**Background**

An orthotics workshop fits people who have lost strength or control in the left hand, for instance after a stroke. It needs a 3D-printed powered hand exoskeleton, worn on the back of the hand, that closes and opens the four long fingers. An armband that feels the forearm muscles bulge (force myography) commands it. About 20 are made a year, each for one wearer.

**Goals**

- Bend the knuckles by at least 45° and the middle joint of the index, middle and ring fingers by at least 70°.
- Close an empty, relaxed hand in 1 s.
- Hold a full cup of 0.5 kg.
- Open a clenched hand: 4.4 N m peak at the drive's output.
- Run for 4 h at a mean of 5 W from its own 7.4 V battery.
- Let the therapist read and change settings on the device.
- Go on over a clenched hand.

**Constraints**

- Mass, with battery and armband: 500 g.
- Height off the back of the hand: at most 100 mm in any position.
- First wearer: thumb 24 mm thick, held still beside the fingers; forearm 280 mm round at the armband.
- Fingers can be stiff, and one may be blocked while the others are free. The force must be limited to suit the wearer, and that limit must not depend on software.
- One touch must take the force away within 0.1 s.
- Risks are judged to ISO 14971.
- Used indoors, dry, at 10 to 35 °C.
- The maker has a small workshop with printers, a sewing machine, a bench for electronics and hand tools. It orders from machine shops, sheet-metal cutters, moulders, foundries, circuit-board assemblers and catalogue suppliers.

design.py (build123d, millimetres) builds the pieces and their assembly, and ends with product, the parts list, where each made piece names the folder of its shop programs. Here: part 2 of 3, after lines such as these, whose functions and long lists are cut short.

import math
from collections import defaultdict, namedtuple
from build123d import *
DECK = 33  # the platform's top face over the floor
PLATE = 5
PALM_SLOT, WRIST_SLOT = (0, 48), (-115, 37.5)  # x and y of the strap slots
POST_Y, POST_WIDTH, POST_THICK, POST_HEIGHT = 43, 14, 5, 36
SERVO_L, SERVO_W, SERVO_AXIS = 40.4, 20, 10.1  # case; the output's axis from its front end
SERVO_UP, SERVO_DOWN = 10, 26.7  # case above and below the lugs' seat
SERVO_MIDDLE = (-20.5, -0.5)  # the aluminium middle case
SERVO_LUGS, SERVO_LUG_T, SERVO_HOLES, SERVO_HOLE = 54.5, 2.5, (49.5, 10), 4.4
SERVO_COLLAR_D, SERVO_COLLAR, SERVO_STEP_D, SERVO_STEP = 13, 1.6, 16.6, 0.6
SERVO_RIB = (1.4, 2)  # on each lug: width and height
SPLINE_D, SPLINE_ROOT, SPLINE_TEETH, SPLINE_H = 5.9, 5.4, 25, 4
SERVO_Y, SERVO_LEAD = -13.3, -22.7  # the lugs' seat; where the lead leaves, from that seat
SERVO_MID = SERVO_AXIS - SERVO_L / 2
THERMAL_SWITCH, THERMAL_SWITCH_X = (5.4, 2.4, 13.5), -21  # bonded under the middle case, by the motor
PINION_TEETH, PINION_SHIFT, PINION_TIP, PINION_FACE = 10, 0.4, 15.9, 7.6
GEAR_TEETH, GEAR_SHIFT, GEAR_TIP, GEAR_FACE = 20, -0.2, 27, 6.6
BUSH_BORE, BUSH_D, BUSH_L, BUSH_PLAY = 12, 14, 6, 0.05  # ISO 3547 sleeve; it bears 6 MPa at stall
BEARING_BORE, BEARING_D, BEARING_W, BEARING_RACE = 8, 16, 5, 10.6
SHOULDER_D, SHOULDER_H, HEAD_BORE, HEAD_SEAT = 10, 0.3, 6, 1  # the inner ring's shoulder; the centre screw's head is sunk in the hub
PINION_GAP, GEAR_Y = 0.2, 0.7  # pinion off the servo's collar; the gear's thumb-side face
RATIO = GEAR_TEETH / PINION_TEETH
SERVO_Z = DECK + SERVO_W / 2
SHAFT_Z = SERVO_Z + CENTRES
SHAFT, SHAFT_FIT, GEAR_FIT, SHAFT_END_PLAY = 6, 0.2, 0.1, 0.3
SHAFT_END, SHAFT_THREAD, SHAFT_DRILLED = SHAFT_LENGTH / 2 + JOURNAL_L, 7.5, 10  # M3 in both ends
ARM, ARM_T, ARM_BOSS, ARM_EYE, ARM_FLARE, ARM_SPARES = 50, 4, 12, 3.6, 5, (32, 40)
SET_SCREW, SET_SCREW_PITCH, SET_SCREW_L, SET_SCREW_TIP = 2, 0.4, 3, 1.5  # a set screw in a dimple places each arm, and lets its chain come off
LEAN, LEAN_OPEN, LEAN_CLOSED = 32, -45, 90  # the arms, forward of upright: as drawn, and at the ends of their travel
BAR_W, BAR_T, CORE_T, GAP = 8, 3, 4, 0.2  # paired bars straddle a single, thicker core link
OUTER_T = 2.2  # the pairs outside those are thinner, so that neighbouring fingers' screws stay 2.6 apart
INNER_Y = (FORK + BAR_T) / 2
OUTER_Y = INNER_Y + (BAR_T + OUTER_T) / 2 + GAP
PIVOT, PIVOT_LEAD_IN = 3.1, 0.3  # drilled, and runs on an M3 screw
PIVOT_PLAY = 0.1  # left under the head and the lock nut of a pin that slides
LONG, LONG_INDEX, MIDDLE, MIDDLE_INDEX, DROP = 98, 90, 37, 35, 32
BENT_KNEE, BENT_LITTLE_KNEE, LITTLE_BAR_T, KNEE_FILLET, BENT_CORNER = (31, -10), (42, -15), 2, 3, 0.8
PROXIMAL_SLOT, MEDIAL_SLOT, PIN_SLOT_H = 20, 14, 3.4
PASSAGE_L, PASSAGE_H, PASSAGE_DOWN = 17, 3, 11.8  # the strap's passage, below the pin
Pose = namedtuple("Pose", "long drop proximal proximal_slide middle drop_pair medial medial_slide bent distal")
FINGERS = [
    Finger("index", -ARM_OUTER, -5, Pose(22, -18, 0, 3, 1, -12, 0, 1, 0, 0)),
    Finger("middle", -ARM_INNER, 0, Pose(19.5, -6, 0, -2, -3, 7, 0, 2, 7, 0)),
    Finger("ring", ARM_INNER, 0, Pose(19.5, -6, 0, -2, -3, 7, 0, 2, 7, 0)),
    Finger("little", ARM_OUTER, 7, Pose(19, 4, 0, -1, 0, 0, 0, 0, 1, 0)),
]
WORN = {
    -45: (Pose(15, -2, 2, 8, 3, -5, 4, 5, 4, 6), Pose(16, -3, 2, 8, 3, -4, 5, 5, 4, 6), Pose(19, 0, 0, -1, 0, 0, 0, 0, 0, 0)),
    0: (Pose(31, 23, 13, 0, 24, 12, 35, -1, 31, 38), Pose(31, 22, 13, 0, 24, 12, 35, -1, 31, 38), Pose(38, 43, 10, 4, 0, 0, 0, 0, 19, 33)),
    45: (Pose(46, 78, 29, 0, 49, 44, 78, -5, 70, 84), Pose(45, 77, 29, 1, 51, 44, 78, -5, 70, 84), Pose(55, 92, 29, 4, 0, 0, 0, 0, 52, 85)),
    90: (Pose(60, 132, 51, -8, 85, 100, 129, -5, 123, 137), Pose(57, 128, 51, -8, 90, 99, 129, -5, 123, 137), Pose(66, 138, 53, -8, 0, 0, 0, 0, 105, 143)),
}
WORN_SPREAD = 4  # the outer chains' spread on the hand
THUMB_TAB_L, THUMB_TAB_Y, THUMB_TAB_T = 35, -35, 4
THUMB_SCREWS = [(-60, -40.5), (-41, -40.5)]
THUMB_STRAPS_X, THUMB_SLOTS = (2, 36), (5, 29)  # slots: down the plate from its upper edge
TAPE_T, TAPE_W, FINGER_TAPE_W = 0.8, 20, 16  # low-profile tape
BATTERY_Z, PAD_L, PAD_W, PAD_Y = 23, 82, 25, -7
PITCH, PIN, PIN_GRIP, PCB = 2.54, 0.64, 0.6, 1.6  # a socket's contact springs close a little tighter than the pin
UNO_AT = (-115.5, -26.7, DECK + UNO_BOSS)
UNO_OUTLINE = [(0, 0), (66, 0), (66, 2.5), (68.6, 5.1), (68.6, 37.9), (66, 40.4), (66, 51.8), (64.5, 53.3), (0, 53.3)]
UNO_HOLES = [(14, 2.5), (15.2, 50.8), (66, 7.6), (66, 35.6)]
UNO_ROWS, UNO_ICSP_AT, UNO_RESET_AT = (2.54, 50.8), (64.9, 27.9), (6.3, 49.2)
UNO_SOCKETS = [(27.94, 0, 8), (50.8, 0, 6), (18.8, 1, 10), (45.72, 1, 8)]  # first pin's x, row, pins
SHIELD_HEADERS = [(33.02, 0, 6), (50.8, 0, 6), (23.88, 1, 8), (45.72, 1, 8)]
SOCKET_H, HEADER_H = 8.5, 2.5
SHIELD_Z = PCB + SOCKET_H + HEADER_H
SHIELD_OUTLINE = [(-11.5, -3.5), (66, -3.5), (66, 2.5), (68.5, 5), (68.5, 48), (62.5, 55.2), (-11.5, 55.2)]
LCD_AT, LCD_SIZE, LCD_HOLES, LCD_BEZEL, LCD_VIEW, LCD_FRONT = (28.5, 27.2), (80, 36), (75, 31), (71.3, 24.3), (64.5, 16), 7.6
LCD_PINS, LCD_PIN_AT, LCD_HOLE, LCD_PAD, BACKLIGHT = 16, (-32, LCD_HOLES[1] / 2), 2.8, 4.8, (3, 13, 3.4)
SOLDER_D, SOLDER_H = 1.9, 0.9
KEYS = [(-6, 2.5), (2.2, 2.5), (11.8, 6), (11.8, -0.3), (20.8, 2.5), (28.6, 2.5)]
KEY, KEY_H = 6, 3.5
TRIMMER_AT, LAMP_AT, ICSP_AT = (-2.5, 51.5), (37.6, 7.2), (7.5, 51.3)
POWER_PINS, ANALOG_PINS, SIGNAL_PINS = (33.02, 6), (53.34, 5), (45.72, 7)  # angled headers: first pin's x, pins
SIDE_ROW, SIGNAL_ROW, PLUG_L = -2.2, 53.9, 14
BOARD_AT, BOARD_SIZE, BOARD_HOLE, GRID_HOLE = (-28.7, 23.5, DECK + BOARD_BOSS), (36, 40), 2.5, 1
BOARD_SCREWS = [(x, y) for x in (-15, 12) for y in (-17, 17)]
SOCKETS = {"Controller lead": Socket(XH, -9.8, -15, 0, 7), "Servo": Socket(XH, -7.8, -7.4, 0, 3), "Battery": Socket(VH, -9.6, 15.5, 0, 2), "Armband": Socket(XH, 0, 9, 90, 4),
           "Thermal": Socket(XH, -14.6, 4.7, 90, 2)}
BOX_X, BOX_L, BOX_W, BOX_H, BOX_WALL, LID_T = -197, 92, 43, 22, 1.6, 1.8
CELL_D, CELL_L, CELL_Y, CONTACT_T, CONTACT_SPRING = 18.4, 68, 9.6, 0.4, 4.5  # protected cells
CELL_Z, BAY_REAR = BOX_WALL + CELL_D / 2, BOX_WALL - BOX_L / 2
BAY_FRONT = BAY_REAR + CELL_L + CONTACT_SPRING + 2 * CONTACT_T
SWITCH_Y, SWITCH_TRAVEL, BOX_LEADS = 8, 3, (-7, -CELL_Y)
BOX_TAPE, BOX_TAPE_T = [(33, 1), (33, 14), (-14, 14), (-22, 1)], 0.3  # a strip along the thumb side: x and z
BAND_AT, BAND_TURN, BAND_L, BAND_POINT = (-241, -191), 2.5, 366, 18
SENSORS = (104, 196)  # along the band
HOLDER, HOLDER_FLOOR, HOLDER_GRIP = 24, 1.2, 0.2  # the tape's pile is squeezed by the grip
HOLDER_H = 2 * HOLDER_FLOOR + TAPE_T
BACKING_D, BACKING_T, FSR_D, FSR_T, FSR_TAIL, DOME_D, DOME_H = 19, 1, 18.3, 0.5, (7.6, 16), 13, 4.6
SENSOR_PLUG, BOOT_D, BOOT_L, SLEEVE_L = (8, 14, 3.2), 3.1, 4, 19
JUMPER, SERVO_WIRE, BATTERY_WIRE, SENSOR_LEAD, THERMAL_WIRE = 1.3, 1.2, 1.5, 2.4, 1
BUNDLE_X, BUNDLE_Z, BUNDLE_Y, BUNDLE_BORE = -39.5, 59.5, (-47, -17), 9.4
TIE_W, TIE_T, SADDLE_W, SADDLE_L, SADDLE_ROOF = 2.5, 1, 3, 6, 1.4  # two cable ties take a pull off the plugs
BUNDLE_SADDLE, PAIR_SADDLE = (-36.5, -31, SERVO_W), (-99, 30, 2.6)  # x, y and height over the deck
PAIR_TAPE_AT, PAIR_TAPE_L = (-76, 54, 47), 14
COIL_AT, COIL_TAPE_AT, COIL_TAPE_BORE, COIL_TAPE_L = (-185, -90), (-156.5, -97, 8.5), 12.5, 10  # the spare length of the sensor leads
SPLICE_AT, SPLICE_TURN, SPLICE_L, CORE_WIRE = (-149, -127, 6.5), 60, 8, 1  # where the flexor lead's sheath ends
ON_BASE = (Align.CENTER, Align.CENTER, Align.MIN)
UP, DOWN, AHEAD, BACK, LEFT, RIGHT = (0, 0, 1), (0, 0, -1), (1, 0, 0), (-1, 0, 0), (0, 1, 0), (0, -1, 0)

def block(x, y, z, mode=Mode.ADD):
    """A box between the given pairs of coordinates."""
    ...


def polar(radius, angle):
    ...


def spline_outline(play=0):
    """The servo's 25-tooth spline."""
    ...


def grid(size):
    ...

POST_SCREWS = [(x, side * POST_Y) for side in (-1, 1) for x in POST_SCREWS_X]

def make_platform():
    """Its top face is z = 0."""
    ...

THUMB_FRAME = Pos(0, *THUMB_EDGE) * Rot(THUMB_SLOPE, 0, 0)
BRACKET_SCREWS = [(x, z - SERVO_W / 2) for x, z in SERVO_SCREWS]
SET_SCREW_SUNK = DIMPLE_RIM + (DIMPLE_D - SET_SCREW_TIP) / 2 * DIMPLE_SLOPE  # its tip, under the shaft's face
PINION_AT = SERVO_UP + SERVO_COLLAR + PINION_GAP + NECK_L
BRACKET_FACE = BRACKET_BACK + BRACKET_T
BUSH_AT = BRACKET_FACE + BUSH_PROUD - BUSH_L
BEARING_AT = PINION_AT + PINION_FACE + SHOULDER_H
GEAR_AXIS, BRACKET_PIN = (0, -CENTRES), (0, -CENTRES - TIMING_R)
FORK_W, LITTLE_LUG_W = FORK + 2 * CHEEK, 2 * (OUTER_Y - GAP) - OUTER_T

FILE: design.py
# ================================================================ bought: bearings
def bearing_ring(bore, outside):
    with BuildPart() as ring:
        Cylinder(outside / 2, BEARING_W, align=ON_BASE)
        Hole(bore / 2)
        chamfer([e for e in ring.edges().filter_by(GeomType.CIRCLE) if abs(2 * e.radius - BEARING_RACE) > 1], PIVOT_LEAD_IN)
    return ring.part


def make_bearing_inner_ring():
    return bearing_ring(BEARING_BORE, BEARING_RACE)


def make_bearing_outer_ring():
    return bearing_ring(BEARING_RACE + 0.1, BEARING_D)


def make_gear_bush():
    return sleeve(BUSH_BORE, BUSH_D, BUSH_L)


# ================================================================ bought: servo, its output along z, the lugs' seat on z = 0
def make_servo_case():
    top = SERVO_UP + SERVO_COLLAR
    with BuildPart() as case:
        with BuildSketch(Plane.XY.offset(-SERVO_DOWN)):
            with Locations((SERVO_MID, 0)):
                RectangleRounded(SERVO_L, SERVO_W, 1.2)
        extrude(amount=SERVO_DOWN + SERVO_UP)
        chamfer(case.faces().sort_by(Axis.Z)[0].edges() + case.faces().sort_by(Axis.Z)[-1].edges(), 0.5)
        add(make_servo_middle_case(), mode=Mode.SUBTRACT)
        with BuildSketch():
            with Locations((SERVO_MID, 0)):
                RectangleRounded(SERVO_LUGS, SERVO_W - 1.5, 1.6)
                with Locations(*grid(SERVO_HOLES)):
                    Circle(SERVO_HOLE / 2, mode=Mode.SUBTRACT)
                with Locations(*grid((SERVO_LUGS, SERVO_HOLES[1]))):
                    Rectangle(4, 2.4, mode=Mode.SUBTRACT)
        extrude(amount=SERVO_LUG_T)
        with BuildSketch(Plane.XZ):  # ribs on the lugs
            with Locations((SERVO_MID, SERVO_LUG_T)):
                Trapezoid(SERVO_LUGS - 1, SERVO_RIB[1], 17, align=(Align.CENTER, Align.MIN))
        extrude(amount=SERVO_RIB[0] / 2, both=True)
        with Locations((0, 0, SERVO_UP)):
            Cylinder(SERVO_STEP_D / 2, SERVO_STEP, align=ON_BASE)
            Cylinder(SERVO_COLLAR_D / 2, SERVO_COLLAR, align=ON_BASE)
        with Locations((0, 0, top)):
            Hole(SPLINE_D / 2 + 0.05, 6)
        block((SERVO_AXIS - 1, SERVO_AXIS + 3), (-3, 3), (SERVO_LEAD - 1.7, SERVO_LEAD + 1.7))  # the lead's grommet
        with Locations(*[(SERVO_MID + x, y, -SERVO_DOWN) for x, y in grid((SERVO_L - 5.4, SERVO_W - 5.4))]):  # the four case screws
            Cylinder(2, 3, mode=Mode.SUBTRACT)
            with Locations((0, 0, 0.2)):
                Cylinder(1.6, 1.5, align=ON_BASE)
                Box(2, 0.5, 1.4, mode=Mode.SUBTRACT)
                Box(0.5, 2, 1.4, mode=Mode.SUBTRACT)
    return case.part


def make_servo_middle_case():
    low, high = SERVO_MIDDLE
    with BuildPart() as middle:
        with BuildSketch(Plane.XY.offset(low)):
            with Locations((SERVO_MID, 0)):
                RectangleRounded(SERVO_L, SERVO_W, 1.2)
                RectangleRounded(SERVO_L - 2, SERVO_W - 2, 0.6, mode=Mode.SUBTRACT)
        extrude(amount=high - low)
        with Locations((SERVO_MID, -SERVO_W / 2, (low + high) / 2)):
            Box(SERVO_L - 2.4, SERVO_W, high - low - 5, mode=Mode.SUBTRACT)  # the panel in its upper side
    return middle.part


def make_servo_output():
    collar = SERVO_UP + SERVO_COLLAR
    with BuildPart() as output:
        with Locations((0, 0, collar - 6)):
            Cylinder(SPLINE_D / 2, 6, align=ON_BASE)
        with BuildSketch(Plane.XY.offset(collar)):
            Polygon(*spline_outline(), align=None)
        extrude(amount=SPLINE_H)
        with Locations((0, 0, collar + SPLINE_H)):
            Hole(1.5, 7)  # M3
    return output.part


def make_thermal_switch():
    """Its sensing face lies on y = 0; the leads leave toward +z."""
    with BuildPart() as switch:
        Box(*THERMAL_SWITCH, align=(Align.CENTER, Align.MIN, Align.CENTER))
        fillet(switch.edges().filter_by(Axis.Z), 0.5)
    return switch.part


# ================================================================ bought: controller and shield
# The first pin of the shield's power, analog and signal headers; the pins point along y.
ANGLED = [*[Pos(x, SIDE_ROW, -HEADER_H / 2) * Rot(180, 0, 0) for x, _ in (POWER_PINS, ANALOG_PINS)], Pos(SIGNAL_PINS[0], SIGNAL_ROW, PCB + HEADER_H / 2)]


def pin_row(count):
    return Locations(*[(PITCH * k, 0) for k in range(count)])


def row_bar(count, y, z):
    block((-PITCH / 2, PITCH * (count - 0.5)), y, z)


def programming_header():
    Box(3 * PITCH, 2 * PITCH, HEADER_H, align=ON_BASE)
    with GridLocations(PITCH, PITCH, 3, 2):
        Box(PIN, PIN, SOCKET_H, align=ON_BASE)


def make_controller():
    with BuildPart() as uno:
        with BuildSketch():
            Polygon(*UNO_OUTLINE, align=None)
            with Locations(*UNO_HOLES):
                Circle(1.6, mode=Mode.SUBTRACT)
        extrude(amount=PCB)
    return uno.part


def make_controller_sockets():
    with BuildPart() as sockets:
        for x, row, count in UNO_SOCKETS:
            with Locations((x, UNO_ROWS[row])):
                row_bar(count, (-1.25, 1.25), (0, SOCKET_H))
                with Locations((0, 0, SOCKET_H)), pin_row(count):
                    Box(PIN_GRIP, PIN_GRIP, 13, mode=Mode.SUBTRACT)
        with Locations(Location(UNO_ICSP_AT, 90)):
            programming_header()
    return sockets.part


def make_reset_switch():
    with BuildPart() as switch:
        Box(KEY, KEY, 2, align=ON_BASE)
        Cylinder(1.6, 3, align=ON_BASE)
    return switch.part


def make_usb_socket():  # USB type B
    with BuildPart() as usb:
        block((-6.3, 9.9), (32.1, 44.1), (0, 10.7))
        with BuildSketch(Plane.XZ.offset(-38.1)):  # the folded flaps of its cover
            with Locations((3.4, 10.7)):
                Trapezoid(13, 3, 50, align=(Align.CENTER, Align.MIN), rotation=180)
        extrude(amount=6.3, both=True)
        block((-6.3, 2.5), (33.8, 42.4), (1.6, 9.4), Mode.SUBTRACT)
        block((-5.5, 2.5), (35.3, 40.9), (3.9, 7.1))
    return usb.part


def make_power_jack():  # 5.5 x 2.1
    with BuildPart() as jack:
        block((-1.9, 1.6), (3.1, 12.1), (0, 10.7))
        block((1.6, 11.5), (3.6, 11.6), (0, 6.3))
        with Locations(Location((-1.9, 7.6, 6.3), (0, 90, 0))):
            Cylinder(4, 13.4, align=ON_BASE)
            Cylinder(3.1, 9, align=ON_BASE, mode=Mode.SUBTRACT)
            Cylinder(1, 9, align=ON_BASE)
    return jack.part


def make_controller_chip():  # ATmega328P in its socket
    with BuildPart() as chip:
        block((28.6, 64.2), (11.3, 21.5), (0, 3.5))
        block((29, 63.8), (13.1, 19.7), (3.5, 7.2))
        with Locations((46.4, 16.4, 3.5)), GridLocations(PITCH, 7.2, 14, 2):
            Box(1.3, 0.8, 2.2, align=ON_BASE)
    return chip.part


def make_controller_capacitors():
    with BuildPart() as capacitors:
        with Locations((17.5, 9.5), (24.5, 9.5)):
            Box(6.6, 6.6, 1, align=ON_BASE)
            Cylinder(3.15, 5.6, align=ON_BASE)
    return capacitors.part


def make_keypad_shield():
    with BuildPart() as shield:
        with BuildSketch():
            Polygon(*SHIELD_OUTLINE, align=None)
            with Locations(*UNO_HOLES[1:3]):
                Circle(1.5, mode=Mode.SUBTRACT)
        extrude(amount=PCB)
        with Locations((LCD_AT[0] + LCD_PIN_AT[0] + (LCD_PINS - 1) * PITCH / 2, LCD_AT[1] + LCD_PIN_AT[1], PCB)):
            Box(LCD_PINS * PITCH, 2.5, HEADER_H, align=ON_BASE)  # the display's header
        with Locations(*[(LCD_AT[0] + side * 30, LCD_AT[1] - 14, PCB) for side in (-1, 1)]):
            Box(5, 2.5, HEADER_H, align=ON_BASE)
        with Locations((*ICSP_AT, PCB)):
            programming_header()
        for x, row, count in SHIELD_HEADERS:  # these stack into the controller's sockets
            with Locations((x, UNO_ROWS[row])):
                row_bar(count, (-1.25, 1.25), (-HEADER_H, 0))
                with Locations((0, 0, -HEADER_H - 3)), pin_row(count):
                    Box(PIN, PIN, 6)
    return shield.part


def solder_row(x, y, count):
    with Locations((x, y)), pin_row(count):
        Cone(SOLDER_D / 2, PIN / 2, SOLDER_H, align=ON_BASE)


def make_shield_solder():
    with BuildPart() as solder:
        for x, row, count in SHIELD_HEADERS:
            solder_row(x, UNO_ROWS[row], count)
        for x, count in (POWER_PINS, ANALOG_PINS):
            solder_row(x, SIDE_ROW, count)
    return solder.part


def make_angled_headers():
    with BuildPart() as headers:
        for place, (_, count) in zip(ANGLED, (POWER_PINS, ANALOG_PINS, SIGNAL_PINS)):
            with Locations(place):
                row_bar(count, (-1.3, 1.3), (-HEADER_H / 2, HEADER_H / 2))
                with Locations((0, 4.3)), pin_row(count):
                    Box(PIN, 6, PIN)
    return headers.part


def make_jumper_plug(count):
    """Crimp housing at 2.54 pitch, on an angled header."""
    with BuildPart() as plug:
        row_bar(count, (1.3, 1.3 + PLUG_L), (-HEADER_H / 2, HEADER_H / 2))
        with Locations((0, 4.8)), pin_row(count):
            Box(PIN_GRIP, 7, PIN_GRIP, mode=Mode.SUBTRACT)
        with Locations((0, 1.3 + PLUG_L)), pin_row(count):
            Box(1.7, 3, 1.7, mode=Mode.SUBTRACT)
    return plug.part


def make_plug_tape():
    left, right = POWER_PINS[0] - PITCH / 2, ANALOG_PINS[0] + PITCH * (ANALOG_PINS[1] - 0.5)
    with BuildPart() as tape:
        with BuildSketch(Plane.XZ.offset(1.6 - SIDE_ROW)):
            with Locations(((left + right) / 2, 0)):
                RectangleRounded(right - left + 1.2, HEADER_H + 1.2, 0.6)
                Rectangle(right - left, HEADER_H, mode=Mode.SUBTRACT)
        extrude(amount=PLUG_L - 1)
    return tape.part


def make_display_board():
    with BuildPart() as board:
        with BuildSketch():
            Rectangle(*LCD_SIZE)
            with Locations(*grid(LCD_HOLES)):
                Circle(LCD_HOLE / 2, mode=Mode.SUBTRACT)
        extrude(amount=-PCB)
    return board.part


def make_display_solder():
    with BuildPart() as solder:
        solder_row(*LCD_PIN_AT, LCD_PINS)
        with Locations(*grid(LCD_HOLES)):  # the tinned rings of the corner holes
            Cylinder(LCD_PAD / 2, 0.2, align=ON_BASE)
            Hole(LCD_HOLE / 2)
    return solder.part


def make_backlight_tab():
    length, width, height = BACKLIGHT
    with BuildPart() as tab:
        with BuildSketch(Plane.XY.shift_origin((LCD_BEZEL[0] / 2, 0, 0)).rotated((0, 0, -90))):
            Trapezoid(width, length, 45, align=(Align.CENTER, Align.MIN))
        extrude(amount=height)
    return tab.part


def make_display_bezel():
    with BuildPart() as bezel:
        Box(*LCD_BEZEL, LCD_FRONT, align=ON_BASE)
        chamfer(bezel.faces().sort_by(Axis.Z)[-1].edges(), 0.4)
        Box(LCD_BEZEL[0] - 1.4, LCD_BEZEL[1] - 1.4, LCD_FRONT - 0.6, align=ON_BASE, mode=Mode.SUBTRACT)
        with BuildSketch(Plane.XY.offset(LCD_FRONT)):
            RectangleRounded(*LCD_VIEW, 0.8)
        extrude(amount=-1, mode=Mode.SUBTRACT)
        with BuildSketch(Plane.XY.offset(LCD_FRONT)):  # a groove along each long side
            with GridLocations(0, (LCD_BEZEL[1] + LCD_VIEW[1]) / 2, 1, 2):
                SlotOverall(LCD_VIEW[0] + 2, 1.2)
        extrude(amount=-0.3, mode=Mode.SUBTRACT)
    return bezel.part


def make_display_screen():
    with BuildPart() as screen:
        Box(LCD_BEZEL[0] - 1.4, LCD_BEZEL[1] - 1.4, LCD_FRONT - 0.8, align=ON_BASE)
        with Locations((0, 0, LCD_FRONT - 0.8)), GridLocations(3.55, 5.95, 16, 2):
            Box(2.95, 5.55, 0.2)  # the fields of dots
    return screen.part


def make_keys():
    with BuildPart() as keys:
        with Locations(*KEYS):
            Box(KEY, KEY, KEY_H, align=ON_BASE)
            with Locations((0, 0, KEY_H)):
                Hole(1.75, 1.3)
                with GridLocations(4.5, 4.5, 2, 2):
                    Cylinder(0.45, 0.6)
    return keys.part


def make_key_buttons():
    with BuildPart() as buttons:
        with Locations(*[(x, y, KEY_H - 1.3) for x, y in KEYS]):
            Cylinder(1.75, 2.8, align=ON_BASE)
    return buttons.part


def make_contrast_trimmer():
    with BuildPart() as trimmer:
        Box(9.5, 4.8, 10, align=ON_BASE)
        with Locations((-3.4, -1, 10)):
            Cylinder(1.1, 1.5, align=ON_BASE)
        with Locations((-3.4, -1, 11.5)):
            Box(2.4, 0.5, 1.4, mode=Mode.SUBTRACT)
    return trimmer.part


def make_power_lamp():
    with BuildPart() as lamp:
        Box(3.2, 1.6, 1.1, align=ON_BASE)
    return lamp.part


# ================================================================ bought: connectors, sensors, sleeves
def make_socket(socket):
    series, wall = socket.series, 0.8
    span, (front, back) = series.pitch * (socket.pins - 1), series.sides
    with BuildPart() as body:
        block((-series.end, span + series.end), series.sides, (0, series.high))
        block((wall - series.end, span + series.end - wall), (front + wall, back - wall), (2, series.high), Mode.SUBTRACT)
        with Locations((0, back - wall / 2, series.high), (span, back - wall / 2, series.high)):
            Box(1.2, wall, 8, mode=Mode.SUBTRACT)  # keyways
        with Locations(*[(series.pitch * k, 0, -3.4) for k in range(socket.pins)]):
            Box(series.pin, series.pin, series.high + 2.8, align=ON_BASE)
    return body.part


def make_plug(socket):
    series, wall = socket.series, 0.8
    span, (front, back), grip = series.pitch * (socket.pins - 1), series.sides, series.pin - PIN + PIN_GRIP
    with BuildPart() as plug:
        block((wall - series.end, span + series.end - wall), (front + wall, back - wall), (2, series.plug_top))
        block((-series.end, span + series.end), (front + wall, back - wall), (series.plug_top - 1, series.plug_top))
        with Locations((0, back - wall + 0.3, series.high - 1), (span, back - wall + 0.3, series.high - 1)):
            Box(1, 0.6, 5)  # keys
        with Locations(*[(series.pitch * k, 0, 2) for k in range(socket.pins)]):
            Box(grip, grip, series.high - 2.4, align=ON_BASE, mode=Mode.SUBTRACT)
    return plug.part


def make_force_sensor():
    with BuildPart() as sensor:
        with BuildSketch():
            Circle(FSR_D / 2)
            Rectangle(*FSR_TAIL, align=(Align.CENTER, Align.MIN))
            with Locations((-PITCH / 2, FSR_TAIL[1]), (PITCH / 2, FSR_TAIL[1])):
                Rectangle(PIN, 6, align=(Align.CENTER, Align.MIN))
        extrude(amount=FSR_T)
    return sensor.part


def make_sensor_plug():
    width, length, height = SENSOR_PLUG
    with BuildPart() as plug:
        with Locations((0, FSR_TAIL[1] + length / 2, FSR_T / 2)):
            Box(width, length, height)
        fillet(plug.edges().filter_by(Axis.Y), 1)
        with Locations(Location((0, FSR_TAIL[1] + length, FSR_T / 2), (-90, 0, 0))):
            Cylinder(BOOT_D / 2, BOOT_L, align=ON_BASE)
        with Locations(*[(side * PITCH / 2, FSR_TAIL[1] + 3.5, FSR_T / 2) for side in (-1, 1)]):
            Box(PIN_GRIP, 7, FSR_T - 0.04, mode=Mode.SUBTRACT)
    return plug.part


def sleeve(bore, outside, length):
    """A bush, or a wrap of tape or shrink tube, along z."""
    with BuildPart() as wrap:
        Cylinder(outside / 2, length, align=ON_BASE)
        Hole(bore / 2)
    return wrap.part


def make_bundle_tape():
    return sleeve(BUNDLE_BORE, BUNDLE_BORE + 1.2, BUNDLE_Y[1] - BUNDLE_Y[0])


def make_battery_lead_tape():
    return sleeve(2 * BATTERY_WIRE + 0.6, 2 * BATTERY_WIRE + 2, PAIR_TAPE_L)


def make_coil_tape():
    return sleeve(COIL_TAPE_BORE, COIL_TAPE_BORE + 1, COIL_TAPE_L)


def cable_tie(held_at, held_w, held_h):
    """Drawn tight round a saddle's roof, whose top is at the origin, and round the leads over it."""
    with BuildSketch() as inside:
        with Locations((0, -SADDLE_ROOF / 2)):
            Rectangle(SADDLE_W, SADDLE_ROOF)
        with Locations(held_at):
            SlotOverall(held_w, held_h) if held_w > held_h else Circle(held_w / 2)
        make_hull()
    with BuildPart() as tie:
        with BuildSketch():
            add(inside.sketch)
            offset(amount=TIE_T)
            add(inside.sketch, mode=Mode.SUBTRACT)
        extrude(amount=TIE_W / 2, both=True)
    return tie.part


def make_bundle_tie():
    return cable_tie((BUNDLE_X - BUNDLE_SADDLE[0], BUNDLE_Z - DECK - BUNDLE_SADDLE[2]), BUNDLE_BORE + 1.2, BUNDLE_BORE + 1.2)


def make_battery_lead_tie():
    return cable_tie((0, BATTERY_WIRE / 2), 2 * BATTERY_WIRE + 0.1, BATTERY_WIRE + 0.1)


def make_sheath_sleeve():
    return sleeve(SENSOR_LEAD + 0.1, SENSOR_LEAD + 1, SPLICE_L)


def make_lead_sleeve():
    return sleeve(BOOT_D + 0.04, 7, SLEEVE_L)


# ================================================================ bought: battery box, its underside's middle at the origin
def lid_section(play):
    with BuildPart() as tail:
        with BuildSketch(Plane.YZ.offset(-BOX_L / 2)):
            with Locations((0, BOX_H)):
                Trapezoid(BOX_W - 2 - 2 * play, LID_T, 60, align=(Align.CENTER, Align.MAX))
        extrude(amount=BOX_L - BOX_WALL)
    return tail.part

def make_battery_case():
    track, inside = lid_section(0), BOX_W / 2 - 2.2
    with BuildPart() as case:
        Box(BOX_L, BOX_W, BOX_H, align=ON_BASE)
        fillet(case.edges().filter_by(Axis.Z), 1.5)
        fillet(case.faces().sort_by(Axis.Z)[0].edges(), 0.8)
        add(track, mode=Mode.SUBTRACT)
        block((BAY_REAR, BAY_FRONT), (-inside, inside), (BOX_WALL, BOX_H - LID_T), Mode.SUBTRACT)
        block((BAY_FRONT + 1.2, BOX_L / 2 - BOX_WALL), (-inside, inside), (BOX_WALL, BOX_H - LID_T), Mode.SUBTRACT)
        block((BAY_FRONT + 4, BOX_L / 2 - BOX_WALL), (SWITCH_Y - 6, SWITCH_Y + 6), (BOX_WALL, CELL_Z + 3))  # the slide switch's body
        block((BOX_L / 2 - 4, BOX_L / 2), (SWITCH_Y - 2 - SWITCH_TRAVEL / 2, SWITCH_Y + 2 + SWITCH_TRAVEL / 2), (CELL_Z - 1.8, CELL_Z + 1.8), Mode.SUBTRACT)
        block((BOX_L / 2 - 4, BOX_L / 2 - 2.4), (SWITCH_Y - 3 - SWITCH_TRAVEL / 2, SWITCH_Y + 3 + SWITCH_TRAVEL / 2), (CELL_Z - 1.8, CELL_Z + 1.8), Mode.SUBTRACT)
        block((BAY_REAR, BAY_REAR + CONTACT_T + 1), (-inside, inside), (BOX_WALL, CELL_Z - 5))  # a ledge, slotted for the bridge contact
        block((BAY_REAR, BAY_REAR + CONTACT_T - 0.04), (-CELL_Y - 5.5, CELL_Y + 5.5), (BOX_WALL, CELL_Z - 5), Mode.SUBTRACT)
        with Locations(*[(BAY_FRONT + 0.6, side * CELL_Y, CELL_Z) for side in (-1, 1)]):
            Box(1.2, 2.5, CONTACT_T, mode=Mode.SUBTRACT)  # for the contacts' tags
        with Locations(*[Location((BOX_L / 2, y, CELL_Z), (0, 90, 0)) for y in BOX_LEADS]):
            Hole(BATTERY_WIRE / 2 + 0.2, 2 * BOX_WALL)
    return case.part


def make_battery_lid():
    tail = lid_section(0.1)
    with BuildPart() as lid:
        add(tail)
        with BuildSketch(Plane.XY.offset(BOX_H)):
            for k in range(4):  # grip for the thumb
                with Locations((9 - BOX_L / 2 + 1.6 * k, 0)):
                    Rectangle(0.8, 11 - 2.6 * k)
            with Locations((2 - BOX_L / 2, 0)):  # the seam of its end wall
                Rectangle(0.4, BOX_W)
        extrude(amount=-0.4, mode=Mode.SUBTRACT)
    return lid.part


def make_battery_box_tape():
    with BuildPart() as tape:
        with BuildSketch(Plane.XZ.offset(BOX_W / 2)):
            Polygon(*BOX_TAPE, align=None)
        extrude(amount=BOX_TAPE_T, dir=RIGHT)
    return tape.part


def make_power_switch_knob():
    with BuildPart() as knob:
        block((BOX_L / 2 - 4, BOX_L / 2 + 1.5), (SWITCH_Y - 2 - SWITCH_TRAVEL / 2, SWITCH_Y + 2 - SWITCH_TRAVEL / 2), (CELL_Z - 1.7, CELL_Z + 1.7))
        block((BOX_L / 2 - 4, BOX_L / 2 - 2.5), (SWITCH_Y - 3 - SWITCH_TRAVEL / 2, SWITCH_Y + 3 - SWITCH_TRAVEL / 2), (CELL_Z - 1.7, CELL_Z + 1.7))
    return knob.part


def contact_spring(x, y, way):
    """A conical spring as it is squeezed, from a contact plate at x."""
    with Locations(Location((x, y, CELL_Z), (0, 90 * way, 0))):
        Cone(4.5, 2.8, CONTACT_SPRING, align=ON_BASE)
        Cone(3.9, 2.2, CONTACT_SPRING, align=ON_BASE, mode=Mode.SUBTRACT)


def make_bridge_contact():
    with BuildPart() as contact:
        block((BAY_REAR, BAY_REAR + CONTACT_T), (-CELL_Y - 5.5, CELL_Y + 5.5), (BOX_WALL, CELL_Z + 5.5))
        contact_spring(BAY_REAR + CONTACT_T, CELL_Y, 1)
    return contact.part


def end_contact(y, tag, sprung):
    with BuildPart() as contact:
        block((BAY_FRONT - CONTACT_T, BAY_FRONT), (y - 5.5, y + 5.5), (CELL_Z - 5.5, CELL_Z + 5.5))
        block((BAY_FRONT, BAY_FRONT + tag), (y - 1.25, y + 1.25), (CELL_Z - CONTACT_T / 2, CELL_Z + CONTACT_T / 2))
        if sprung:
            contact_spring(BAY_FRONT - CONTACT_T, y, -1)
    return contact.part


def make_plus_contact():
    return end_contact(CELL_Y, 4, False)


def make_minus_contact():
    return end_contact(-CELL_Y, 4, True)


def make_cell():
    with BuildPart() as cell:
        Cylinder(CELL_D / 2, CELL_L - 1.2, align=ON_BASE)
        chamfer(cell.edges().filter_by(GeomType.CIRCLE), 0.4)
        Cylinder(3.3, CELL_L, align=ON_BASE)
    return cell.part


# ================================================================ where each copy lies
places, bodies = defaultdict(list), defaultdict(list, platform=[])
joins, joints, stops, order = [], [], [], []
ON_EDGE = Rot(90, 0, 0)  # a flat link stood on its edge


def lay(piece, place, body="platform"):
    """Adds a copy, and gives its name."""
    places[piece].append(place)
    bodies[body].append(name := f"{piece}-{len(places[piece])}")
    return name


def put(copies, way=None, travel=30):
    copies = [copies] if isinstance(copies, str) else list(copies)
    return {"put": copies, "from": list(way), "travel": travel} if way else {"put": copies}


def threaded(copy, how="threaded"):
    return {"put": [copy], "in_place": how}


def toward(frame, way):
    """A direction of a frame, in the product's."""
    return tuple((frame * Pos(way)).position - frame.position)


def along_y(side):
    """Turns a screw's head, or a nut's crown, to that side."""
    return Rot(-90 * side, 0, 0)


def lay_chain(finger):
    """One arm with its chain, supports and straps; gives the steps that build it on the bench."""
    name, pose, index, little = finger.name, finger.pose, finger.name == "index", finger.name == "little"
    long_l, middle_l = (LONG_INDEX, MIDDLE_INDEX) if index else (LONG, MIDDLE)
    head = 1 if index else -1  # the side of the screws' heads
    apart = {f"{name} drop": 25, f"{name} proximal pin": -25} | ({} if little else {f"{name} second drop": 10, f"{name} medial pin": -10, f"{name} second node": -12})  # gives the supports room to slide
    steps = []

    def turned(frame, offset, slope):
        """The frame of the next link, at a pivot of this one."""
        return Pos((frame * Pos(offset)).position) * Rot(0, 0, finger.spread) * Rot(0, slope, 0)

    def pair(piece, frame, y, body, mirrored=False):
        copies = [lay(piece, frame * Pos(0, side * y, 0) * (along_y(-side) if mirrored else ON_EDGE), body) for side in (-1, 1)]
        steps.extend(put(copy, toward(frame, (0, side, 0))) for copy, side in zip(copies, (-1, 1)))
        return copies

    # A pivot screw floats in all its holes, and its lock nut is set so that the links just swing; it is listed with one of them
    def pivot(frame, width, body, side=head, play=0):
        screw = lay("Pivot screw" if width < 12 else "Node screw", frame * Pos(0, side * (width / 2 + play), 0) * along_y(side), body)
        nut = lay("Lock nut", frame * Pos(0, -side * (width / 2 + play), 0) * along_y(-side), body)
        steps.extend([put(screw, toward(frame, (0, side, 0))), put(nut, toward(frame, (0, -side, 0)))])
        return screw

    def hinge(joint, on, moves, frame, span):
        joints.append({"name": f"{name} {joint}", "type": "hinge", "on": on, "moves": moves, "at": list(frame.position), "axis": toward(frame, LEFT), "range": span, "limp": True})

    def support(piece, frame, body):
        copy = lay(piece, frame, body)
        strap = lay("Index strap" if index else "Finger strap", frame * Pos(0, 0, -PASSAGE_DOWN - (PASSAGE_H - TAPE_T) / 2), body)  # drawn down on the passage's floor
        steps.extend([put(copy, toward(frame, DOWN)), threaded(strap)])
        joins.append([strap, copy, "tie"])  # threaded through, and closed on itself by its hooks
        return copy

    def slotted(joint, piece, link, on, slope, slide, slot, width, span):
        frame, pin, body = turned(link, (0, 0, -DROP), slope), f"{name} {joint} pin", f"{name} {joint} support"
        copy = support(piece, frame * Pos(slide, 0, 0), body)
        screw, travel = pivot(frame, width, pin, play=PIVOT_PLAY), (slot - 3) / 2
        ends = [-travel - slide, travel - slide]
        hinge(f"{joint} pin", on, pin, frame, span)
        joints.append({"name": f"{name} {joint} slot", "type": "turn-slide", "on": pin, "moves": body, "at": list(frame.position), "axis": toward(frame, AHEAD),
                       "about": toward(frame, LEFT), "range": {"slide": ends, "turn": [-5, 5]}, "holds_by": "load", "after": apart})
        stops.extend({"joint": f"{name} {joint} slot.slide", "at": end, "between": [copy, screw]} for end in ends)

    inner_w, outer_w = 2 * INNER_Y + BAR_T, LITTLE_LUG_W + 2 * (GAP + LITTLE_BAR_T) if little else 2 * OUTER_Y + OUTER_T
    long_b, drop_b, middle_b, pair_b, bent_b, distal_b = (f"{name} {b}" for b in ("long link", "drop link", "middle link", "drop pair", "bent link", "distal support"))
    root = Pos(0, finger.y, SHAFT_Z) * Rot(0, LEAN - 90, 0)
    steps.append(put(lay("Arm", root * ON_EDGE, "cross shaft")))

    long_f = turned(root, (ARM, 0, 0), pose.long)
    pair("Index long bar" if index else "Long bar", long_f, INNER_Y, long_b, mirrored=True)
    pivot(long_f, inner_w, long_b, 1 if name in ("index", "ring") else -1)
    # Each eye is loose on its screw and has no stop: on the hand it turns through about 90 degrees.
    if finger.spread:
        joints.append({"name": f"{name} eye", "type": "ball", "on": "cross shaft", "moves": long_b, "at": list(long_f.position), "axis": list(LEFT), "slack": True})
    else:
        joints.append({"name": f"{name} eye", "type": "hinge", "on": "cross shaft", "moves": long_b, "at": list(long_f.position), "axis": list(LEFT), "slack": True})

    drop_f = turned(long_f, (long_l, 0, 0), pose.drop)
    steps.append(put(lay("Drop link", drop_f * Rot(0, 90, 0) * ON_EDGE, drop_b), toward(drop_f, DOWN)))
    hinge("drop", long_b, drop_b, drop_f, [-15, 115])
    if little:
        bent_f, knee = turned(long_f, (long_l, 0, 0), pose.bent), BENT_LITTLE_KNEE
        pair("Little bent bar", bent_f, (outer_w - LITTLE_BAR_T) / 2, bent_b)
        pivot(bent_f, outer_w, long_b)
        hinge("node", long_b, bent_b, bent_f, [-15, 65])
    else:
        middle_f = turned(long_f, (long_l, 0, 0), pose.middle)
        pair_f, bent_f, knee = turned(middle_f, (middle_l, 0, 0), pose.drop_pair), turned(middle_f, (middle_l, 0, 0), pose.bent), BENT_KNEE
        pair("Index middle bar" if index else "Middle bar", middle_f, OUTER_Y, middle_b)
        pivot(middle_f, outer_w, long_b)
        steps.append(put([lay("Drop bar", pair_f * Pos(0, side * INNER_Y, 0) * Rot(0, 90, 0) * ON_EDGE, pair_b) for side in (-1, 1)], toward(pair_f, DOWN)))
        steps.append(put(lay("Bent link", bent_f * ON_EDGE, bent_b), toward(bent_f, AHEAD)))
        pivot(bent_f, outer_w, middle_b)
        hinge("first node", long_b, middle_b, middle_f, [-15, 75])
        hinge("second drop", middle_b, pair_b, pair_f, [-30, 45])
        hinge("second node", middle_b, bent_b, bent_f, [-15, 45])
        slotted("medial", "Medial support", pair_f, pair_b, pose.medial, pose.medial_slide, MEDIAL_SLOT, inner_w, [-30, 55])
    slotted("proximal", "Proximal support", drop_f, drop_b, pose.proximal, pose.proximal_slide, PROXIMAL_SLOT, FORK_W, [-100, 15])

    distal_f = turned(bent_f, (knee[0], 0, -DROP), pose.distal)
    support("Little distal support" if little else "Distal support", distal_f, distal_b)
    pivot(distal_f, outer_w if little else FORK_W, distal_b)
    hinge("distal pivot", bent_b, distal_b, distal_f, [-15, 45])
    return steps


def worn(lean):
    """Every joint's value with the hand in the straps and the arms at that lean; the wearer's bones close the loops."""
    move = {"cross shaft": lean - LEAN}
    for finger in FINGERS:
        name, little = finger.name, finger.name == "little"
        d = Pose(*(a - b for a, b in zip(WORN[lean][{"index": 0, "little": 2}.get(name, 1)], finger.pose)))
        eye, closer = d.long - (lean - LEAN), finger.spread - math.copysign(WORN_SPREAD, finger.spread)
        values = {"drop": d.drop - d.long, "proximal pin": d.proximal - d.drop, "proximal slot.slide": d.proximal_slide, "distal pivot": d.distal - d.bent}
        values |= dict(zip(("eye.tilt", "eye.lean", "eye.turn"), (*polar(closer, math.radians(eye)), eye))) if finger.spread else {"eye": eye}
        values |= {"node": d.bent - d.long} if little else {"first node": d.middle - d.long, "second drop": d.drop_pair - d.middle, "second node": d.bent - d.middle,
                                                            "medial pin": d.medial - d.drop_pair, "medial slot.slide": d.medial_slide}
        move |= {f"{name} {joint}": value for joint, value in values.items()}
    return move


# The drive is built on the bench, and its screws are tightened last, when the bearing has lined the bracket up with the servo.
platform = lay("Platform", Pos(0, 0, DECK))
SERVO_FRAME = Pos(0, SERVO_Y, SERVO_Z) * along_y(1)
OUTPUT_FRAME = SERVO_FRAME * Rot(0, 0, -RATIO * LEAN)
PINION_FRAME = OUTPUT_FRAME * Pos(0, 0, PINION_AT)
SHAFT_FRAME = Pos(0, 0, SHAFT_Z) * Rot(0, LEAN - 90, 0)
THERMAL_FRAME = SERVO_FRAME * Pos(THERMAL_SWITCH_X, SERVO_W / 2, sum(SERVO_MIDDLE) / 2)
servo = [lay("Servo case", SERVO_FRAME), lay("Servo middle case", SERVO_FRAME), lay("Servo output", OUTPUT_FRAME, "servo output")]
thermal_switch = lay("Thermal switch", THERMAL_FRAME)
bracket, bush = lay("Gear bracket", SERVO_FRAME), lay("Gear bush", SERVO_FRAME * Pos(*GEAR_AXIS, BUSH_AT))
gear, pinion = lay("Gear", SHAFT_FRAME * Pos(0, GEAR_Y + GEAR_FACE, 0) * ON_EDGE, "cross shaft"), lay("Pinion", PINION_FRAME, "servo output")
rings = [lay("Bearing inner ring", OUTPUT_FRAME * Pos(0, 0, BEARING_AT), "servo output"), lay("Bearing outer ring", SERVO_FRAME * Pos(0, 0, BEARING_AT))]
pinion_screw = lay("Pinion screw, thread lock", PINION_FRAME * Pos(0, 0, PINION_FACE + HEAD_SEAT), "servo output")
joins += [[thermal_switch, servo[1], "glue"], [rings[0], pinion, "glue"]]  # heat-conducting epoxy; retaining compound, which keeps the bearing on its shoulder
joins += [[bush, bracket, "press"], [rings[1], bracket, "press"]]
order += [put(platform),
          {"group": "bracket", "steps": [put(bracket), put(bush, LEFT, 25), put(gear, LEFT, 25)]}, {"group": "pinion", "steps": [put(pinion), put(rings, LEFT, 10)]},
          {"group": "drive", "steps": [put(servo), put(thermal_switch, DOWN, 10), put("@bracket", LEFT, 20), put("@pinion", LEFT, 20), put(pinion_screw, LEFT, 20)]},
          put("@drive", UP), put([lay("Servo screw", SERVO_FRAME * Pos(x, y, BRACKET_FACE)) for x, y in BRACKET_SCREWS], LEFT, 25)]

# Thumb support.
thumb = lay("Thumb support", THUMB_FRAME)
order += [put(thumb, UP),
          put([lay("Thumb support screw", Pos(x, y, DECK - PLATE) * Rot(180, 0, 0)) for x, y in THUMB_SCREWS], DOWN, 15),
          put([lay("Lock nut", Pos(x, y, DECK + THUMB_TAB_T)) for x, y in THUMB_SCREWS], UP)]

# Conditioning board.
BOARD_TOP = Pos(BOARD_AT) * Pos(0, 0, PCB)
board = lay("Conditioning board", Pos(BOARD_AT))
SOCKET_FRAMES = {name: BOARD_TOP * Pos(socket.x, socket.y) * Rot(0, 0, socket.turn) for name, socket in SOCKETS.items()}
sockets, plugs = ([lay(f"{name} {part}", frame) for name, frame in SOCKET_FRAMES.items()] for part in ("socket", "plug"))
# Here, at the shield and at the sensors, "press" is the grip of a plug's contact springs, which a hand undoes
joins += [[socket, board, "solder"] for socket in sockets] + [[plug, socket, "press"] for plug, socket in zip(plugs, sockets)]
order += [{"group": "conditioning", "steps": [put(board), put(sockets, UP, 10)]}, put("@conditioning", (-1, 0, 3)),
          put([lay("Board screw", BOARD_TOP * Pos(x, y)) for x, y in BOARD_SCREWS], UP)]

# Controller and keypad shield.
UNO_TOP, SHIELD_FRAME = Pos(UNO_AT) * Pos(0, 0, PCB), Pos(UNO_AT) * Pos(0, 0, SHIELD_Z)
SHIELD_TOP = SHIELD_FRAME * Pos(0, 0, PCB)
LCD_FRAME = SHIELD_TOP * Pos(*LCD_AT, HEADER_H + PCB)
POWER_FRAME, ANALOG_FRAME, SIGNAL_FRAME = (SHIELD_FRAME * place for place in ANGLED)
D3_FRAME = SIGNAL_FRAME * Pos(3 * PITCH, 0)
uno = [lay("Controller", Pos(UNO_AT)), *[lay(part, UNO_TOP) for part in ("Controller sockets", "USB socket", "Power jack", "Controller chip", "Controller capacitors")],
       lay("Reset switch", UNO_TOP * Pos(UNO_RESET_AT))]
shield = [*[lay(part, SHIELD_FRAME) for part in ("Keypad shield", "Angled headers")], *[lay(part, LCD_FRAME) for part in ("Display board", "Display bezel", "Display screen")],
          *[lay(part, SHIELD_TOP) for part in ("Keys", "Key buttons")], lay("Contrast trimmer", SHIELD_TOP * Pos(TRIMMER_AT)), lay("Power lamp", SHIELD_TOP * Pos(LAMP_AT)),
          lay("Shield solder", SHIELD_TOP), lay("Display solder", LCD_FRAME), lay("Backlight tab", LCD_FRAME)]
jumper_plugs = [lay("Power plug", POWER_FRAME), lay("Analog plug", ANALOG_FRAME), lay("Signal plug", D3_FRAME)]
plug_tape = lay("Plug tape", SHIELD_FRAME * Pos(0, 0, -HEADER_H / 2))
joins += [[part, uno[0], "solder"] for part in uno[1:]] + [[part, shield[0], "solder"] for part in (*shield[1:3], shield[5], *shield[7:10])] + [[part, shield[2], "solder"] for part in shield[10:]]
joins += [[shield[0], uno[1], "press"], *[[plug, shield[1], "press"] for plug in jumper_plugs]] + [[plug_tape, plug, "glue"] for plug in jumper_plugs[:2]]  # the tape's own adhesive
order += [put(uno, UP), put([lay("Board screw", UNO_TOP * Pos(at)) for at in UNO_HOLES], UP), put(shield, UP)]

# The cross shaft with its arms and chains. The gear floats on the square, between its bush and the ring finger's arm.
shaft = lay("Cross shaft", SHAFT_FRAME * along_y(1), "cross shaft")
joints += [{"name": "cross shaft", "type": "hinge", "on": "platform", "moves": "cross shaft", "at": [0, 0, SHAFT_Z], "axis": list(LEFT), "range": [LEAN_OPEN - LEAN, LEAN_CLOSED - LEAN]},
           {"name": "servo output", "type": "hinge", "on": "platform", "moves": "servo output", "at": list(PINION_FRAME.position), "axis": list(LEFT)}]  # its 270 degrees follow from the shaft's 135
order += [{"group": f"{each.name} chain", "steps": lay_chain(each)} for each in FINGERS]
set_screws = [lay("Set screw, thread lock", SHAFT_FRAME * Pos(0, each.y, SHAFT / 2 - SET_SCREW_SUNK + SET_SCREW_L), "cross shaft") for each in FINGERS]
posts = {side: lay("Post", Pos(0, side * POST_Y, DECK) * Rot(0, 0, 90 - 90 * side) * ON_EDGE) for side in (-1, 1)}
order += [put(shaft, RIGHT, 60), put("@middle chain", RIGHT, 50), put("@ring chain", LEFT, 50), put("@index chain", RIGHT), put("@little chain", LEFT), put(set_screws, toward(SHAFT_FRAME, UP), 5),
          *[put(post, (0, side, 0), 10) for side, post in posts.items()],
          put([lay("Post screw", Pos(x, y, DECK - PLATE + 0.1) * Rot(180, 0, 0)) for x, y in POST_SCREWS], DOWN, 25),
          *[put(lay("Shaft screw, thread lock", Pos(0, side * SHAFT_END, SHAFT_Z) * along_y(side), "cross shaft"), (0, side, 0), 10) for side in posts]]

# Straps on the platform and the thumb support.
deck_straps = [lay("Palm strap", Pos(PALM_SLOT[0], 0, 0)), lay("Wrist strap", Pos(WRIST_SLOT[0], 0, 0))]
thumb_straps = [lay("Thumb strap", THUMB_FRAME * Pos(x, 0, 0) * Rot(0, 0, 180)) for x in THUMB_STRAPS_X]
cup_strap = lay("Cup strap", Pos(PALM_SLOT[0], 0, 0) * Rot(0, 0, -90))
joins += [[strap, platform, "tie"] for strap in deck_straps] + [[strap, thumb, "tie"] for strap in thumb_straps]  # closed by their hooks
joins.append([cup_strap, deck_straps[0], "sew"])  # while the palm strap hangs open
order += [threaded(strap) for strap in [*deck_straps, cup_strap, *thumb_straps]]

# Battery pack. It and the armband are strapped to the forearm on their own and hang on their leads; both stand still with the platform
BOX_FRAME = Pos(BOX_X, 0, BATTERY_Z)
battery_strap, pad = lay("Battery strap", Pos(BOX_X, 0, 0)), lay("Battery pad", Pos(BOX_X, PAD_Y, BATTERY_Z - TAPE_T))
box = [lay("Battery case", BOX_FRAME), lay("Power switch knob", BOX_FRAME, "power switch"), *[lay(f"{pole} contact", BOX_FRAME) for pole in ("Bridge", "Plus", "Minus")]]
cells = [lay("Cell", BOX_FRAME * Pos(x, side * CELL_Y, CELL_Z) * Rot(0, side * 90, 0))
         for side, x in ((1, BAY_FRONT - CONTACT_T - CELL_L), (-1, BAY_REAR + CONTACT_T + CELL_L))]
lid, box_tape = lay("Battery lid", BOX_FRAME, "battery lid"), lay("Battery box tape", BOX_FRAME)
joins += [[pad, battery_strap, "sew"], [pad, box[0], "glue"], [box_tape, box[0], "glue"], [box[2], box[0], "press"]]  # the pad is self-adhesive tape
joints += [{"name": "battery lid", "type": "slide", "on": "platform", "moves": "battery lid", "at": [BOX_X, 0, BATTERY_Z + BOX_H], "axis": list(BACK), "range": [0, BOX_L], "comes_out": True},
           {"name": "power switch", "type": "slide", "on": "platform", "moves": "power switch", "at": [BOX_X + BOX_L / 2, SWITCH_Y, BATTERY_Z + CELL_Z], "axis": list(LEFT),
            "range": [0, SWITCH_TRAVEL], "holds_by": box[:2]}]
stops += [{"joint": "battery lid", "at": 0, "between": [lid, box[0]]}, *[{"joint": "power switch", "at": end, "between": box[:2]} for end in (0, SWITCH_TRAVEL)]]
order += [{"group": "battery pack", "steps": [put(battery_strap), put(pad, UP), put(box, UP), put(box_tape, RIGHT), put(cells, UP), put(lid, BACK, BOX_L + 5)]}, put("@battery pack", BACK)]

# Armband with its two muscle sensors.
BAND_FRAME = Pos(BAND_AT) * Rot(0, 0, BAND_TURN)
SENSOR_FRAMES = [BAND_FRAME * Pos(s, 0, HOLDER_H + BACKING_T) for s in SENSORS]
band = [lay("Armband hook tape", BAND_FRAME * Pos(0, 0, HOLDER_FLOOR + TAPE_T / 2) * Rot(0, 0, -90)), lay("Armband loop tape", BAND_FRAME * Pos(0, 0, HOLDER_FLOOR))]
joins.append([*band, "sew"])
band_steps = [put(band[0]), put(band[1], UP)]
for frame, tape, muscle, way in zip(SENSOR_FRAMES, band, ("Flexor", "Extensor"), (BACK, AHEAD)):
    stack = [lay("Sensor holder", frame * Pos(0, 0, -HOLDER_H - BACKING_T)), lay("Sensor backing", frame * Pos(0, 0, -BACKING_T)), lay("Force sensor", frame), lay(f"{muscle} dome", frame * Pos(0, 0, FSR_T))]
    sensor_plug = lay("Sensor plug", frame)
    joins += [[stack[0], tape, "press"], *[[a, b, "glue"] for a, b in zip(stack[1:], stack)], [sensor_plug, stack[2], "press"]]
    band_steps += [put(stack[0], toward(frame, way), 190), *[put(copy, UP) for copy in stack[1:]], put(sensor_plug, toward(frame, LEFT), 12)]
BOOT_FRAMES = [frame * Pos(0, FSR_TAIL[1] + SENSOR_PLUG[1], FSR_T / 2) for frame in SENSOR_FRAMES]
lead_sleeve = lay("Lead sleeve", BOOT_FRAMES[1] * along_y(1))
joins.append([lead_sleeve, sensor_plug, "glue"])
order += [{"group": "armband", "steps": [*band_steps, put(lead_sleeve, toward(BAND_FRAME, LEFT))]}, put("@armband", RIGHT)]

# The leads are plugged in and taped.
SPLICE_FRAME = Pos(SPLICE_AT) * Rot(0, 0, SPLICE_TURN)
bundle_tape = lay("Bundle tape", Pos(BUNDLE_X, BUNDLE_Y[0], BUNDLE_Z) * along_y(1))
ties = [lay(piece, Pos(x, y, DECK + height) * Rot(0, 0, turn) * ON_EDGE) for piece, (x, y, height), turn in (("Bundle tie", BUNDLE_SADDLE, 0), ("Battery lead tie", PAIR_SADDLE, 90))]
joins += [[tie, platform, "tie"] for tie in ties] + [[ties[0], bundle_tape, "tie"]]
order += [threaded(lay("Sheath sleeve", SPLICE_FRAME * along_y(1))), put(plugs, UP, 10), put(jumper_plugs[:2], RIGHT, 10), put(jumper_plugs[2], LEFT, 10), threaded(plug_tape, "wound"),
          threaded(bundle_tape, "wound"), threaded(lay("Battery lead tape", Pos(PAIR_TAPE_AT) * Rot(0, 90, 0)), "wound"),
          threaded(lay("Coil tape", Pos(COIL_TAPE_AT) * along_y(1)), "wound"), *[threaded(tie, "tied") for tie in ties]]


# ================================================================ wiring
def lead(d, colour, *points):
    """A cable through points; a point may be (point, direction), else it heads from its neighbour behind to the one ahead."""
    spots = [Vector(p[0] if len(tuple(p)) == 2 else p) for p in points]
    ways = [Vector(p[1]) if len(tuple(p)) == 2 else (spots[k + 1] - spots[k]).normalized() + (spots[k] - spots[k - 1]).normalized() for k, p in enumerate(points)]
    return {"d": d, "finish": f"{colour} plastic", "through": [["platform", list(spot), list(way.normalized())] for spot, way in zip(spots, ways)]}


def into_plug(name, pin, rise):
    """The last two points of a wire that comes down into a plug of the conditioning board; pin may lie between two."""
    series = SOCKETS[name].series
    top = (SOCKET_FRAMES[name] * Pos(series.pitch * pin, 0, series.plug_top)).position
    return (top + Vector(0, 0, rise), DOWN), (top, DOWN)


def from_plug(frame, pin=0):
    return (frame * Pos(PITCH * pin, 0.3 + PLUG_L, 0)).position, toward(frame, LEFT)


def bundled(dx, dz):
    return [((BUNDLE_X + dx, y, BUNDLE_Z + dz), LEFT) for y in (BUNDLE_Y[0] - 1, BUNDLE_Y[1] + 1)]


def jumper(colour, frame, pin, k, seat, board_pin):
    """From the shield's edge, out over the thumb support and back through the bundle; k counts from the outermost."""
    end, layer = into_plug("Controller lead", board_pin, 2), seat[1] + 3.3
    return lead(JUMPER, colour, from_plug(frame, pin), (-85 + 4.5 * k, -62 + 0.5 * k, 45), (-73 + 3 * k, -78 + 1.6 * k, 44), (-47, -83 + 1.8 * k, 44 + 0.5 * k + layer),
                (-34 + 1.5 * seat[0], -69, 50 + 1.5 * layer), *bundled(*seat), ((end[0][0].X, -1, 56 + 1.5 * layer), LEFT), *end)


def servo_wire(colour, k):
    start = (SERVO_FRAME * Pos(SERVO_AXIS + 3, (k - 1) * SERVO_WIRE, SERVO_LEAD)).position
    dz = start.Z - SERVO_Z
    return lead(SERVO_WIRE, colour, (start, AHEAD), (24, -41, 44 + dz), (27, -53, 45 + dz), (18, -67, 47 + dz), (-3, -74, 49 + dz), (-25, -67, 55 + dz), *bundled(0.6 + 1.15 * k, 2.8 - 0.7 * k),
                (-33 + 1.2 * k, 8, 66), (-32 + 1.2 * k, 34, 70), (-39, 44 + 1.2 * k, 70), (-46 - 1.2 * k, 35, 68), (-40 - 1.2 * k, 22 - 1.2 * k, 66 - 1.2 * k), *into_plug("Servo", 2 - k, 5))


def thermal_wire(k):
    """Along its way under the servo, up between the bracket and the board, and over the board."""
    (x, y, z), dx = (THERMAL_FRAME * Pos(0, THERMAL_SWITCH[1] / 2, THERMAL_SWITCH[2] / 2)).position, 1.2 * (0.5 - k)
    return lead(THERMAL_WIRE, "black", ((x - dx, y, z), LEFT), ((x - dx, -1.6, z - 0.6), LEFT), ((x - dx, 1.9, z + 3), UP), ((x - dx, 1.9, 45), UP), (-22 - dx, 11, 53), (-31, 24 - dx, 55),
                *into_plug("Thermal", k, 3))


def battery_wire(colour, k, *start):
    dz, (x, y, z) = BATTERY_WIRE * (k - 0.5), PAIR_TAPE_AT
    on_deck, on_saddle = DECK + BATTERY_WIRE / 2 + 0.1, DECK + PAIR_SADDLE[2] + BATTERY_WIRE / 2  # it passes under the USB plug
    return lead(BATTERY_WIRE, colour, *start, ((BOX_X + BOX_L / 2 - BOX_WALL, BOX_LEADS[k], BATTERY_Z + CELL_Z), AHEAD), ((-140, BOX_LEADS[k], on_deck), AHEAD),
                ((-127 + dz, 3, on_deck), LEFT), ((-127 + dz, 20, on_deck), LEFT), ((-116, PAIR_SADDLE[1] - dz, on_deck + 0.6), AHEAD),
                *[((PAIR_SADDLE[0] + way * 4, PAIR_SADDLE[1] - dz, on_saddle), AHEAD) for way in (-1, 1)],
                (-86 + dz, 41, 41 + dz), ((x - 1, y, z + dz), AHEAD), ((x + PAIR_TAPE_L + 1, y, z + dz), AHEAD),
                (-49, 54, 53 + 1.5 * dz), (-41 + 3 * k, 48, 61 + 2 * k), *into_plug("Battery", k, 4))


def through(frame, *along):
    """Points on a frame's y axis, and heading along it."""
    return [((frame * Pos(0, y, 0)).position, toward(frame, LEFT)) for y in along]


def twisted_core(colour, phase, quarters=10):
    """One of the flexor lead's two cores, from the sensor's plug to the sheath."""
    (start, out), (end, into) = *through(BOOT_FRAMES[0], BOOT_L - 0.5), *through(SPLICE_FRAME, SPLICE_L / 2)
    path = Spline(start, end, tangents=(out, into))
    spots = [path @ (k / quarters) + ((path % (k / quarters)).cross(Vector(UP)) * 0.55 * CORE_WIRE).rotate(Axis((0, 0, 0), path % (k / quarters)), phase + 90 * k) for k in range(quarters + 1)]
    return lead(CORE_WIRE, colour, (spots[0], out), *spots[1:-1], (spots[-1], into))


def coil(centre, radii, start, z, rise):
    """Spare lead laid in turns, a point to each quarter; a negative rise winds it clockwise."""
    return [Vector(*centre, z + abs(rise) * k) + Vector(r, 0).rotate(Axis.Z, start + math.copysign(90, rise) * k) for k, r in enumerate(radii)]


# Supply rails
#   7.4 V, 3 A at most: two protected cells -> slide switch -> red and black pair -> conditioning board: a resettable fuse against shorts and a lasting stall, a FET that blocks reversed cells, 470 uF;
#       from there through a step-up converter to 9 V and a diode to the controller's VIN (0.1 A, jumpers), so that an adapter or USB on the controller reaches neither servo nor cells,
#       and through the cut-out's FET to the servo (1 A at its rated torque, three-wire lead).
#       At stall full cells drive 2.8 A through the servo's 2.5 ohm and 0.5 ohm of cells, leads, fuse, FETs and shunt.
#   5 V, 0.1 A: the controller's regulator -> display and keys (stacking headers), and the two current mirrors and the cut-out (jumper).
# Signals
#   servo: its own driver and potentiometer; pulses from D3 by a jumper and the three-wire lead.
#   servo current: a shunt in its return and an amplifier give 1 V for 1 A, to the cut-out and by a jumper to A3, so that the controller can ease off first
#   thermal switch: two wires to the cut-out.
#   flexor and extensor sensors: a two-core lead each to a current mirror; the mirrors' outputs by jumpers to A1 and A2.
# The cut-out needs no program. It takes the servo's supply away, and keeps it away until the slide switch has been off,
#   when the current passes the limit set for the wearer (a trimmer; at its end, 3.2 A, the servo has its whole torque, to open a clenched hand, and the fuse ends a lasting stall;
#       set to 1 A it acts 11 ms after a finger blocks, within 2 degrees of the arms),
#   or when the servo's case reaches 50 C or the thermal switch is unplugged.
#   It also takes the supply away 0.05 s after the pulses end: the reset key on top of the shield is thus the stop button
SWITCH_TAG = (BOX_X + BAY_FRONT + 8, SWITCH_Y - 6, BATTERY_Z + CELL_Z)
MINUS_TAG = (BOX_X + BAY_FRONT + 4, -CELL_Y, BATTERY_Z + CELL_Z)

cables = [
    battery_wire("red", 0, (SWITCH_TAG, RIGHT)),
    battery_wire("black", 1, (MINUS_TAG, AHEAD)),
    jumper("red", POWER_FRAME, 2, 0, (1.4, -3.3), 3),  # 5 V
    jumper("black", POWER_FRAME, 4, 1, (0, -3.3), 2),  # ground
    jumper("red", POWER_FRAME, 5, 2, (-1.4, -3.3), 1),  # VIN
    jumper("orange", ANALOG_FRAME, 0, 3, (1.2, -1.8), 4),  # A1
    jumper("orange", ANALOG_FRAME, 1, 4, (2.6, -1.2), 5),  # A2
    jumper("brown", ANALOG_FRAME, 2, 5, (-0.8, -1.6), 0),  # A3
    lead(JUMPER, "orange", from_plug(D3_FRAME), (-56, 49, 53), (-48, 42, 57), (-42, 27, 60), (-30, 15, 60), *into_plug("Controller lead", 6, 4)),  # D3
    servo_wire("white", 0), servo_wire("red", 1), servo_wire("black", 2),
    thermal_wire(0), thermal_wire(1),
    twisted_core("green", 0), twisted_core("white", 180),
    lead(SENSOR_LEAD, "black", *through(SPLICE_FRAME, SPLICE_L / 2, SPLICE_L + 1), (-168, -121, 7), *coil(COIL_AT, (33, 34, 33, 30.5, 30, 30, 30.5, 28, 27, 26, 27, 29), -90, 7, -0.4),
         (-178, -124, 12), (-160, -141, 4), ((-124, -150, 1.3), AHEAD), ((-72, -136, 1.3), (3, 2, 0)), (-46, -108, 14), (-42, -86, 42), (-42, -65, 60), *bundled(-2.2, 2.2), (-42, 6, 59), (-41, 19, 55), (-35, 28, 56), *into_plug("Armband", 0.5, 4)),
    lead(SENSOR_LEAD, "black", *through(BOOT_FRAMES[1], BOOT_L - 0.5, SLEEVE_L + 1), (-62, -114, 2), (-98, -101, 1.3), (-138, -94, 1.3), (-165, -78, 1.3), (-200, -80, 1.3), (-232, -93, 1.3), (-242, -115, 1.3), (-217, -137, 1.3),
         (-184, -127, 1.3), (-160, -103, 4), ((-157, -88, 5), LEFT), (-156, -64, 3), (-140, -50, 1.3), (-122, -65, 1.3), ((-101, -80, 1.3), (1, -1, 0)), (-85, -97, 6), (-64, -96, 24), (-52, -82, 50), *bundled(-3.1, -0.6),
         (-45, 5, 59), (-45, 28, 65), (-34, 51, 66), (-20, 52, 56), (-17, 43, 57), (-23, 38, 59), *into_plug("Armband", 2.5, 5)),
]

if __name__ == "__main__":
    def copies(name, piece):
        return [place * piece for place in places[name]]

    assembly = Compound(children=[
        *copies("Platform", make_platform()),  # Platform
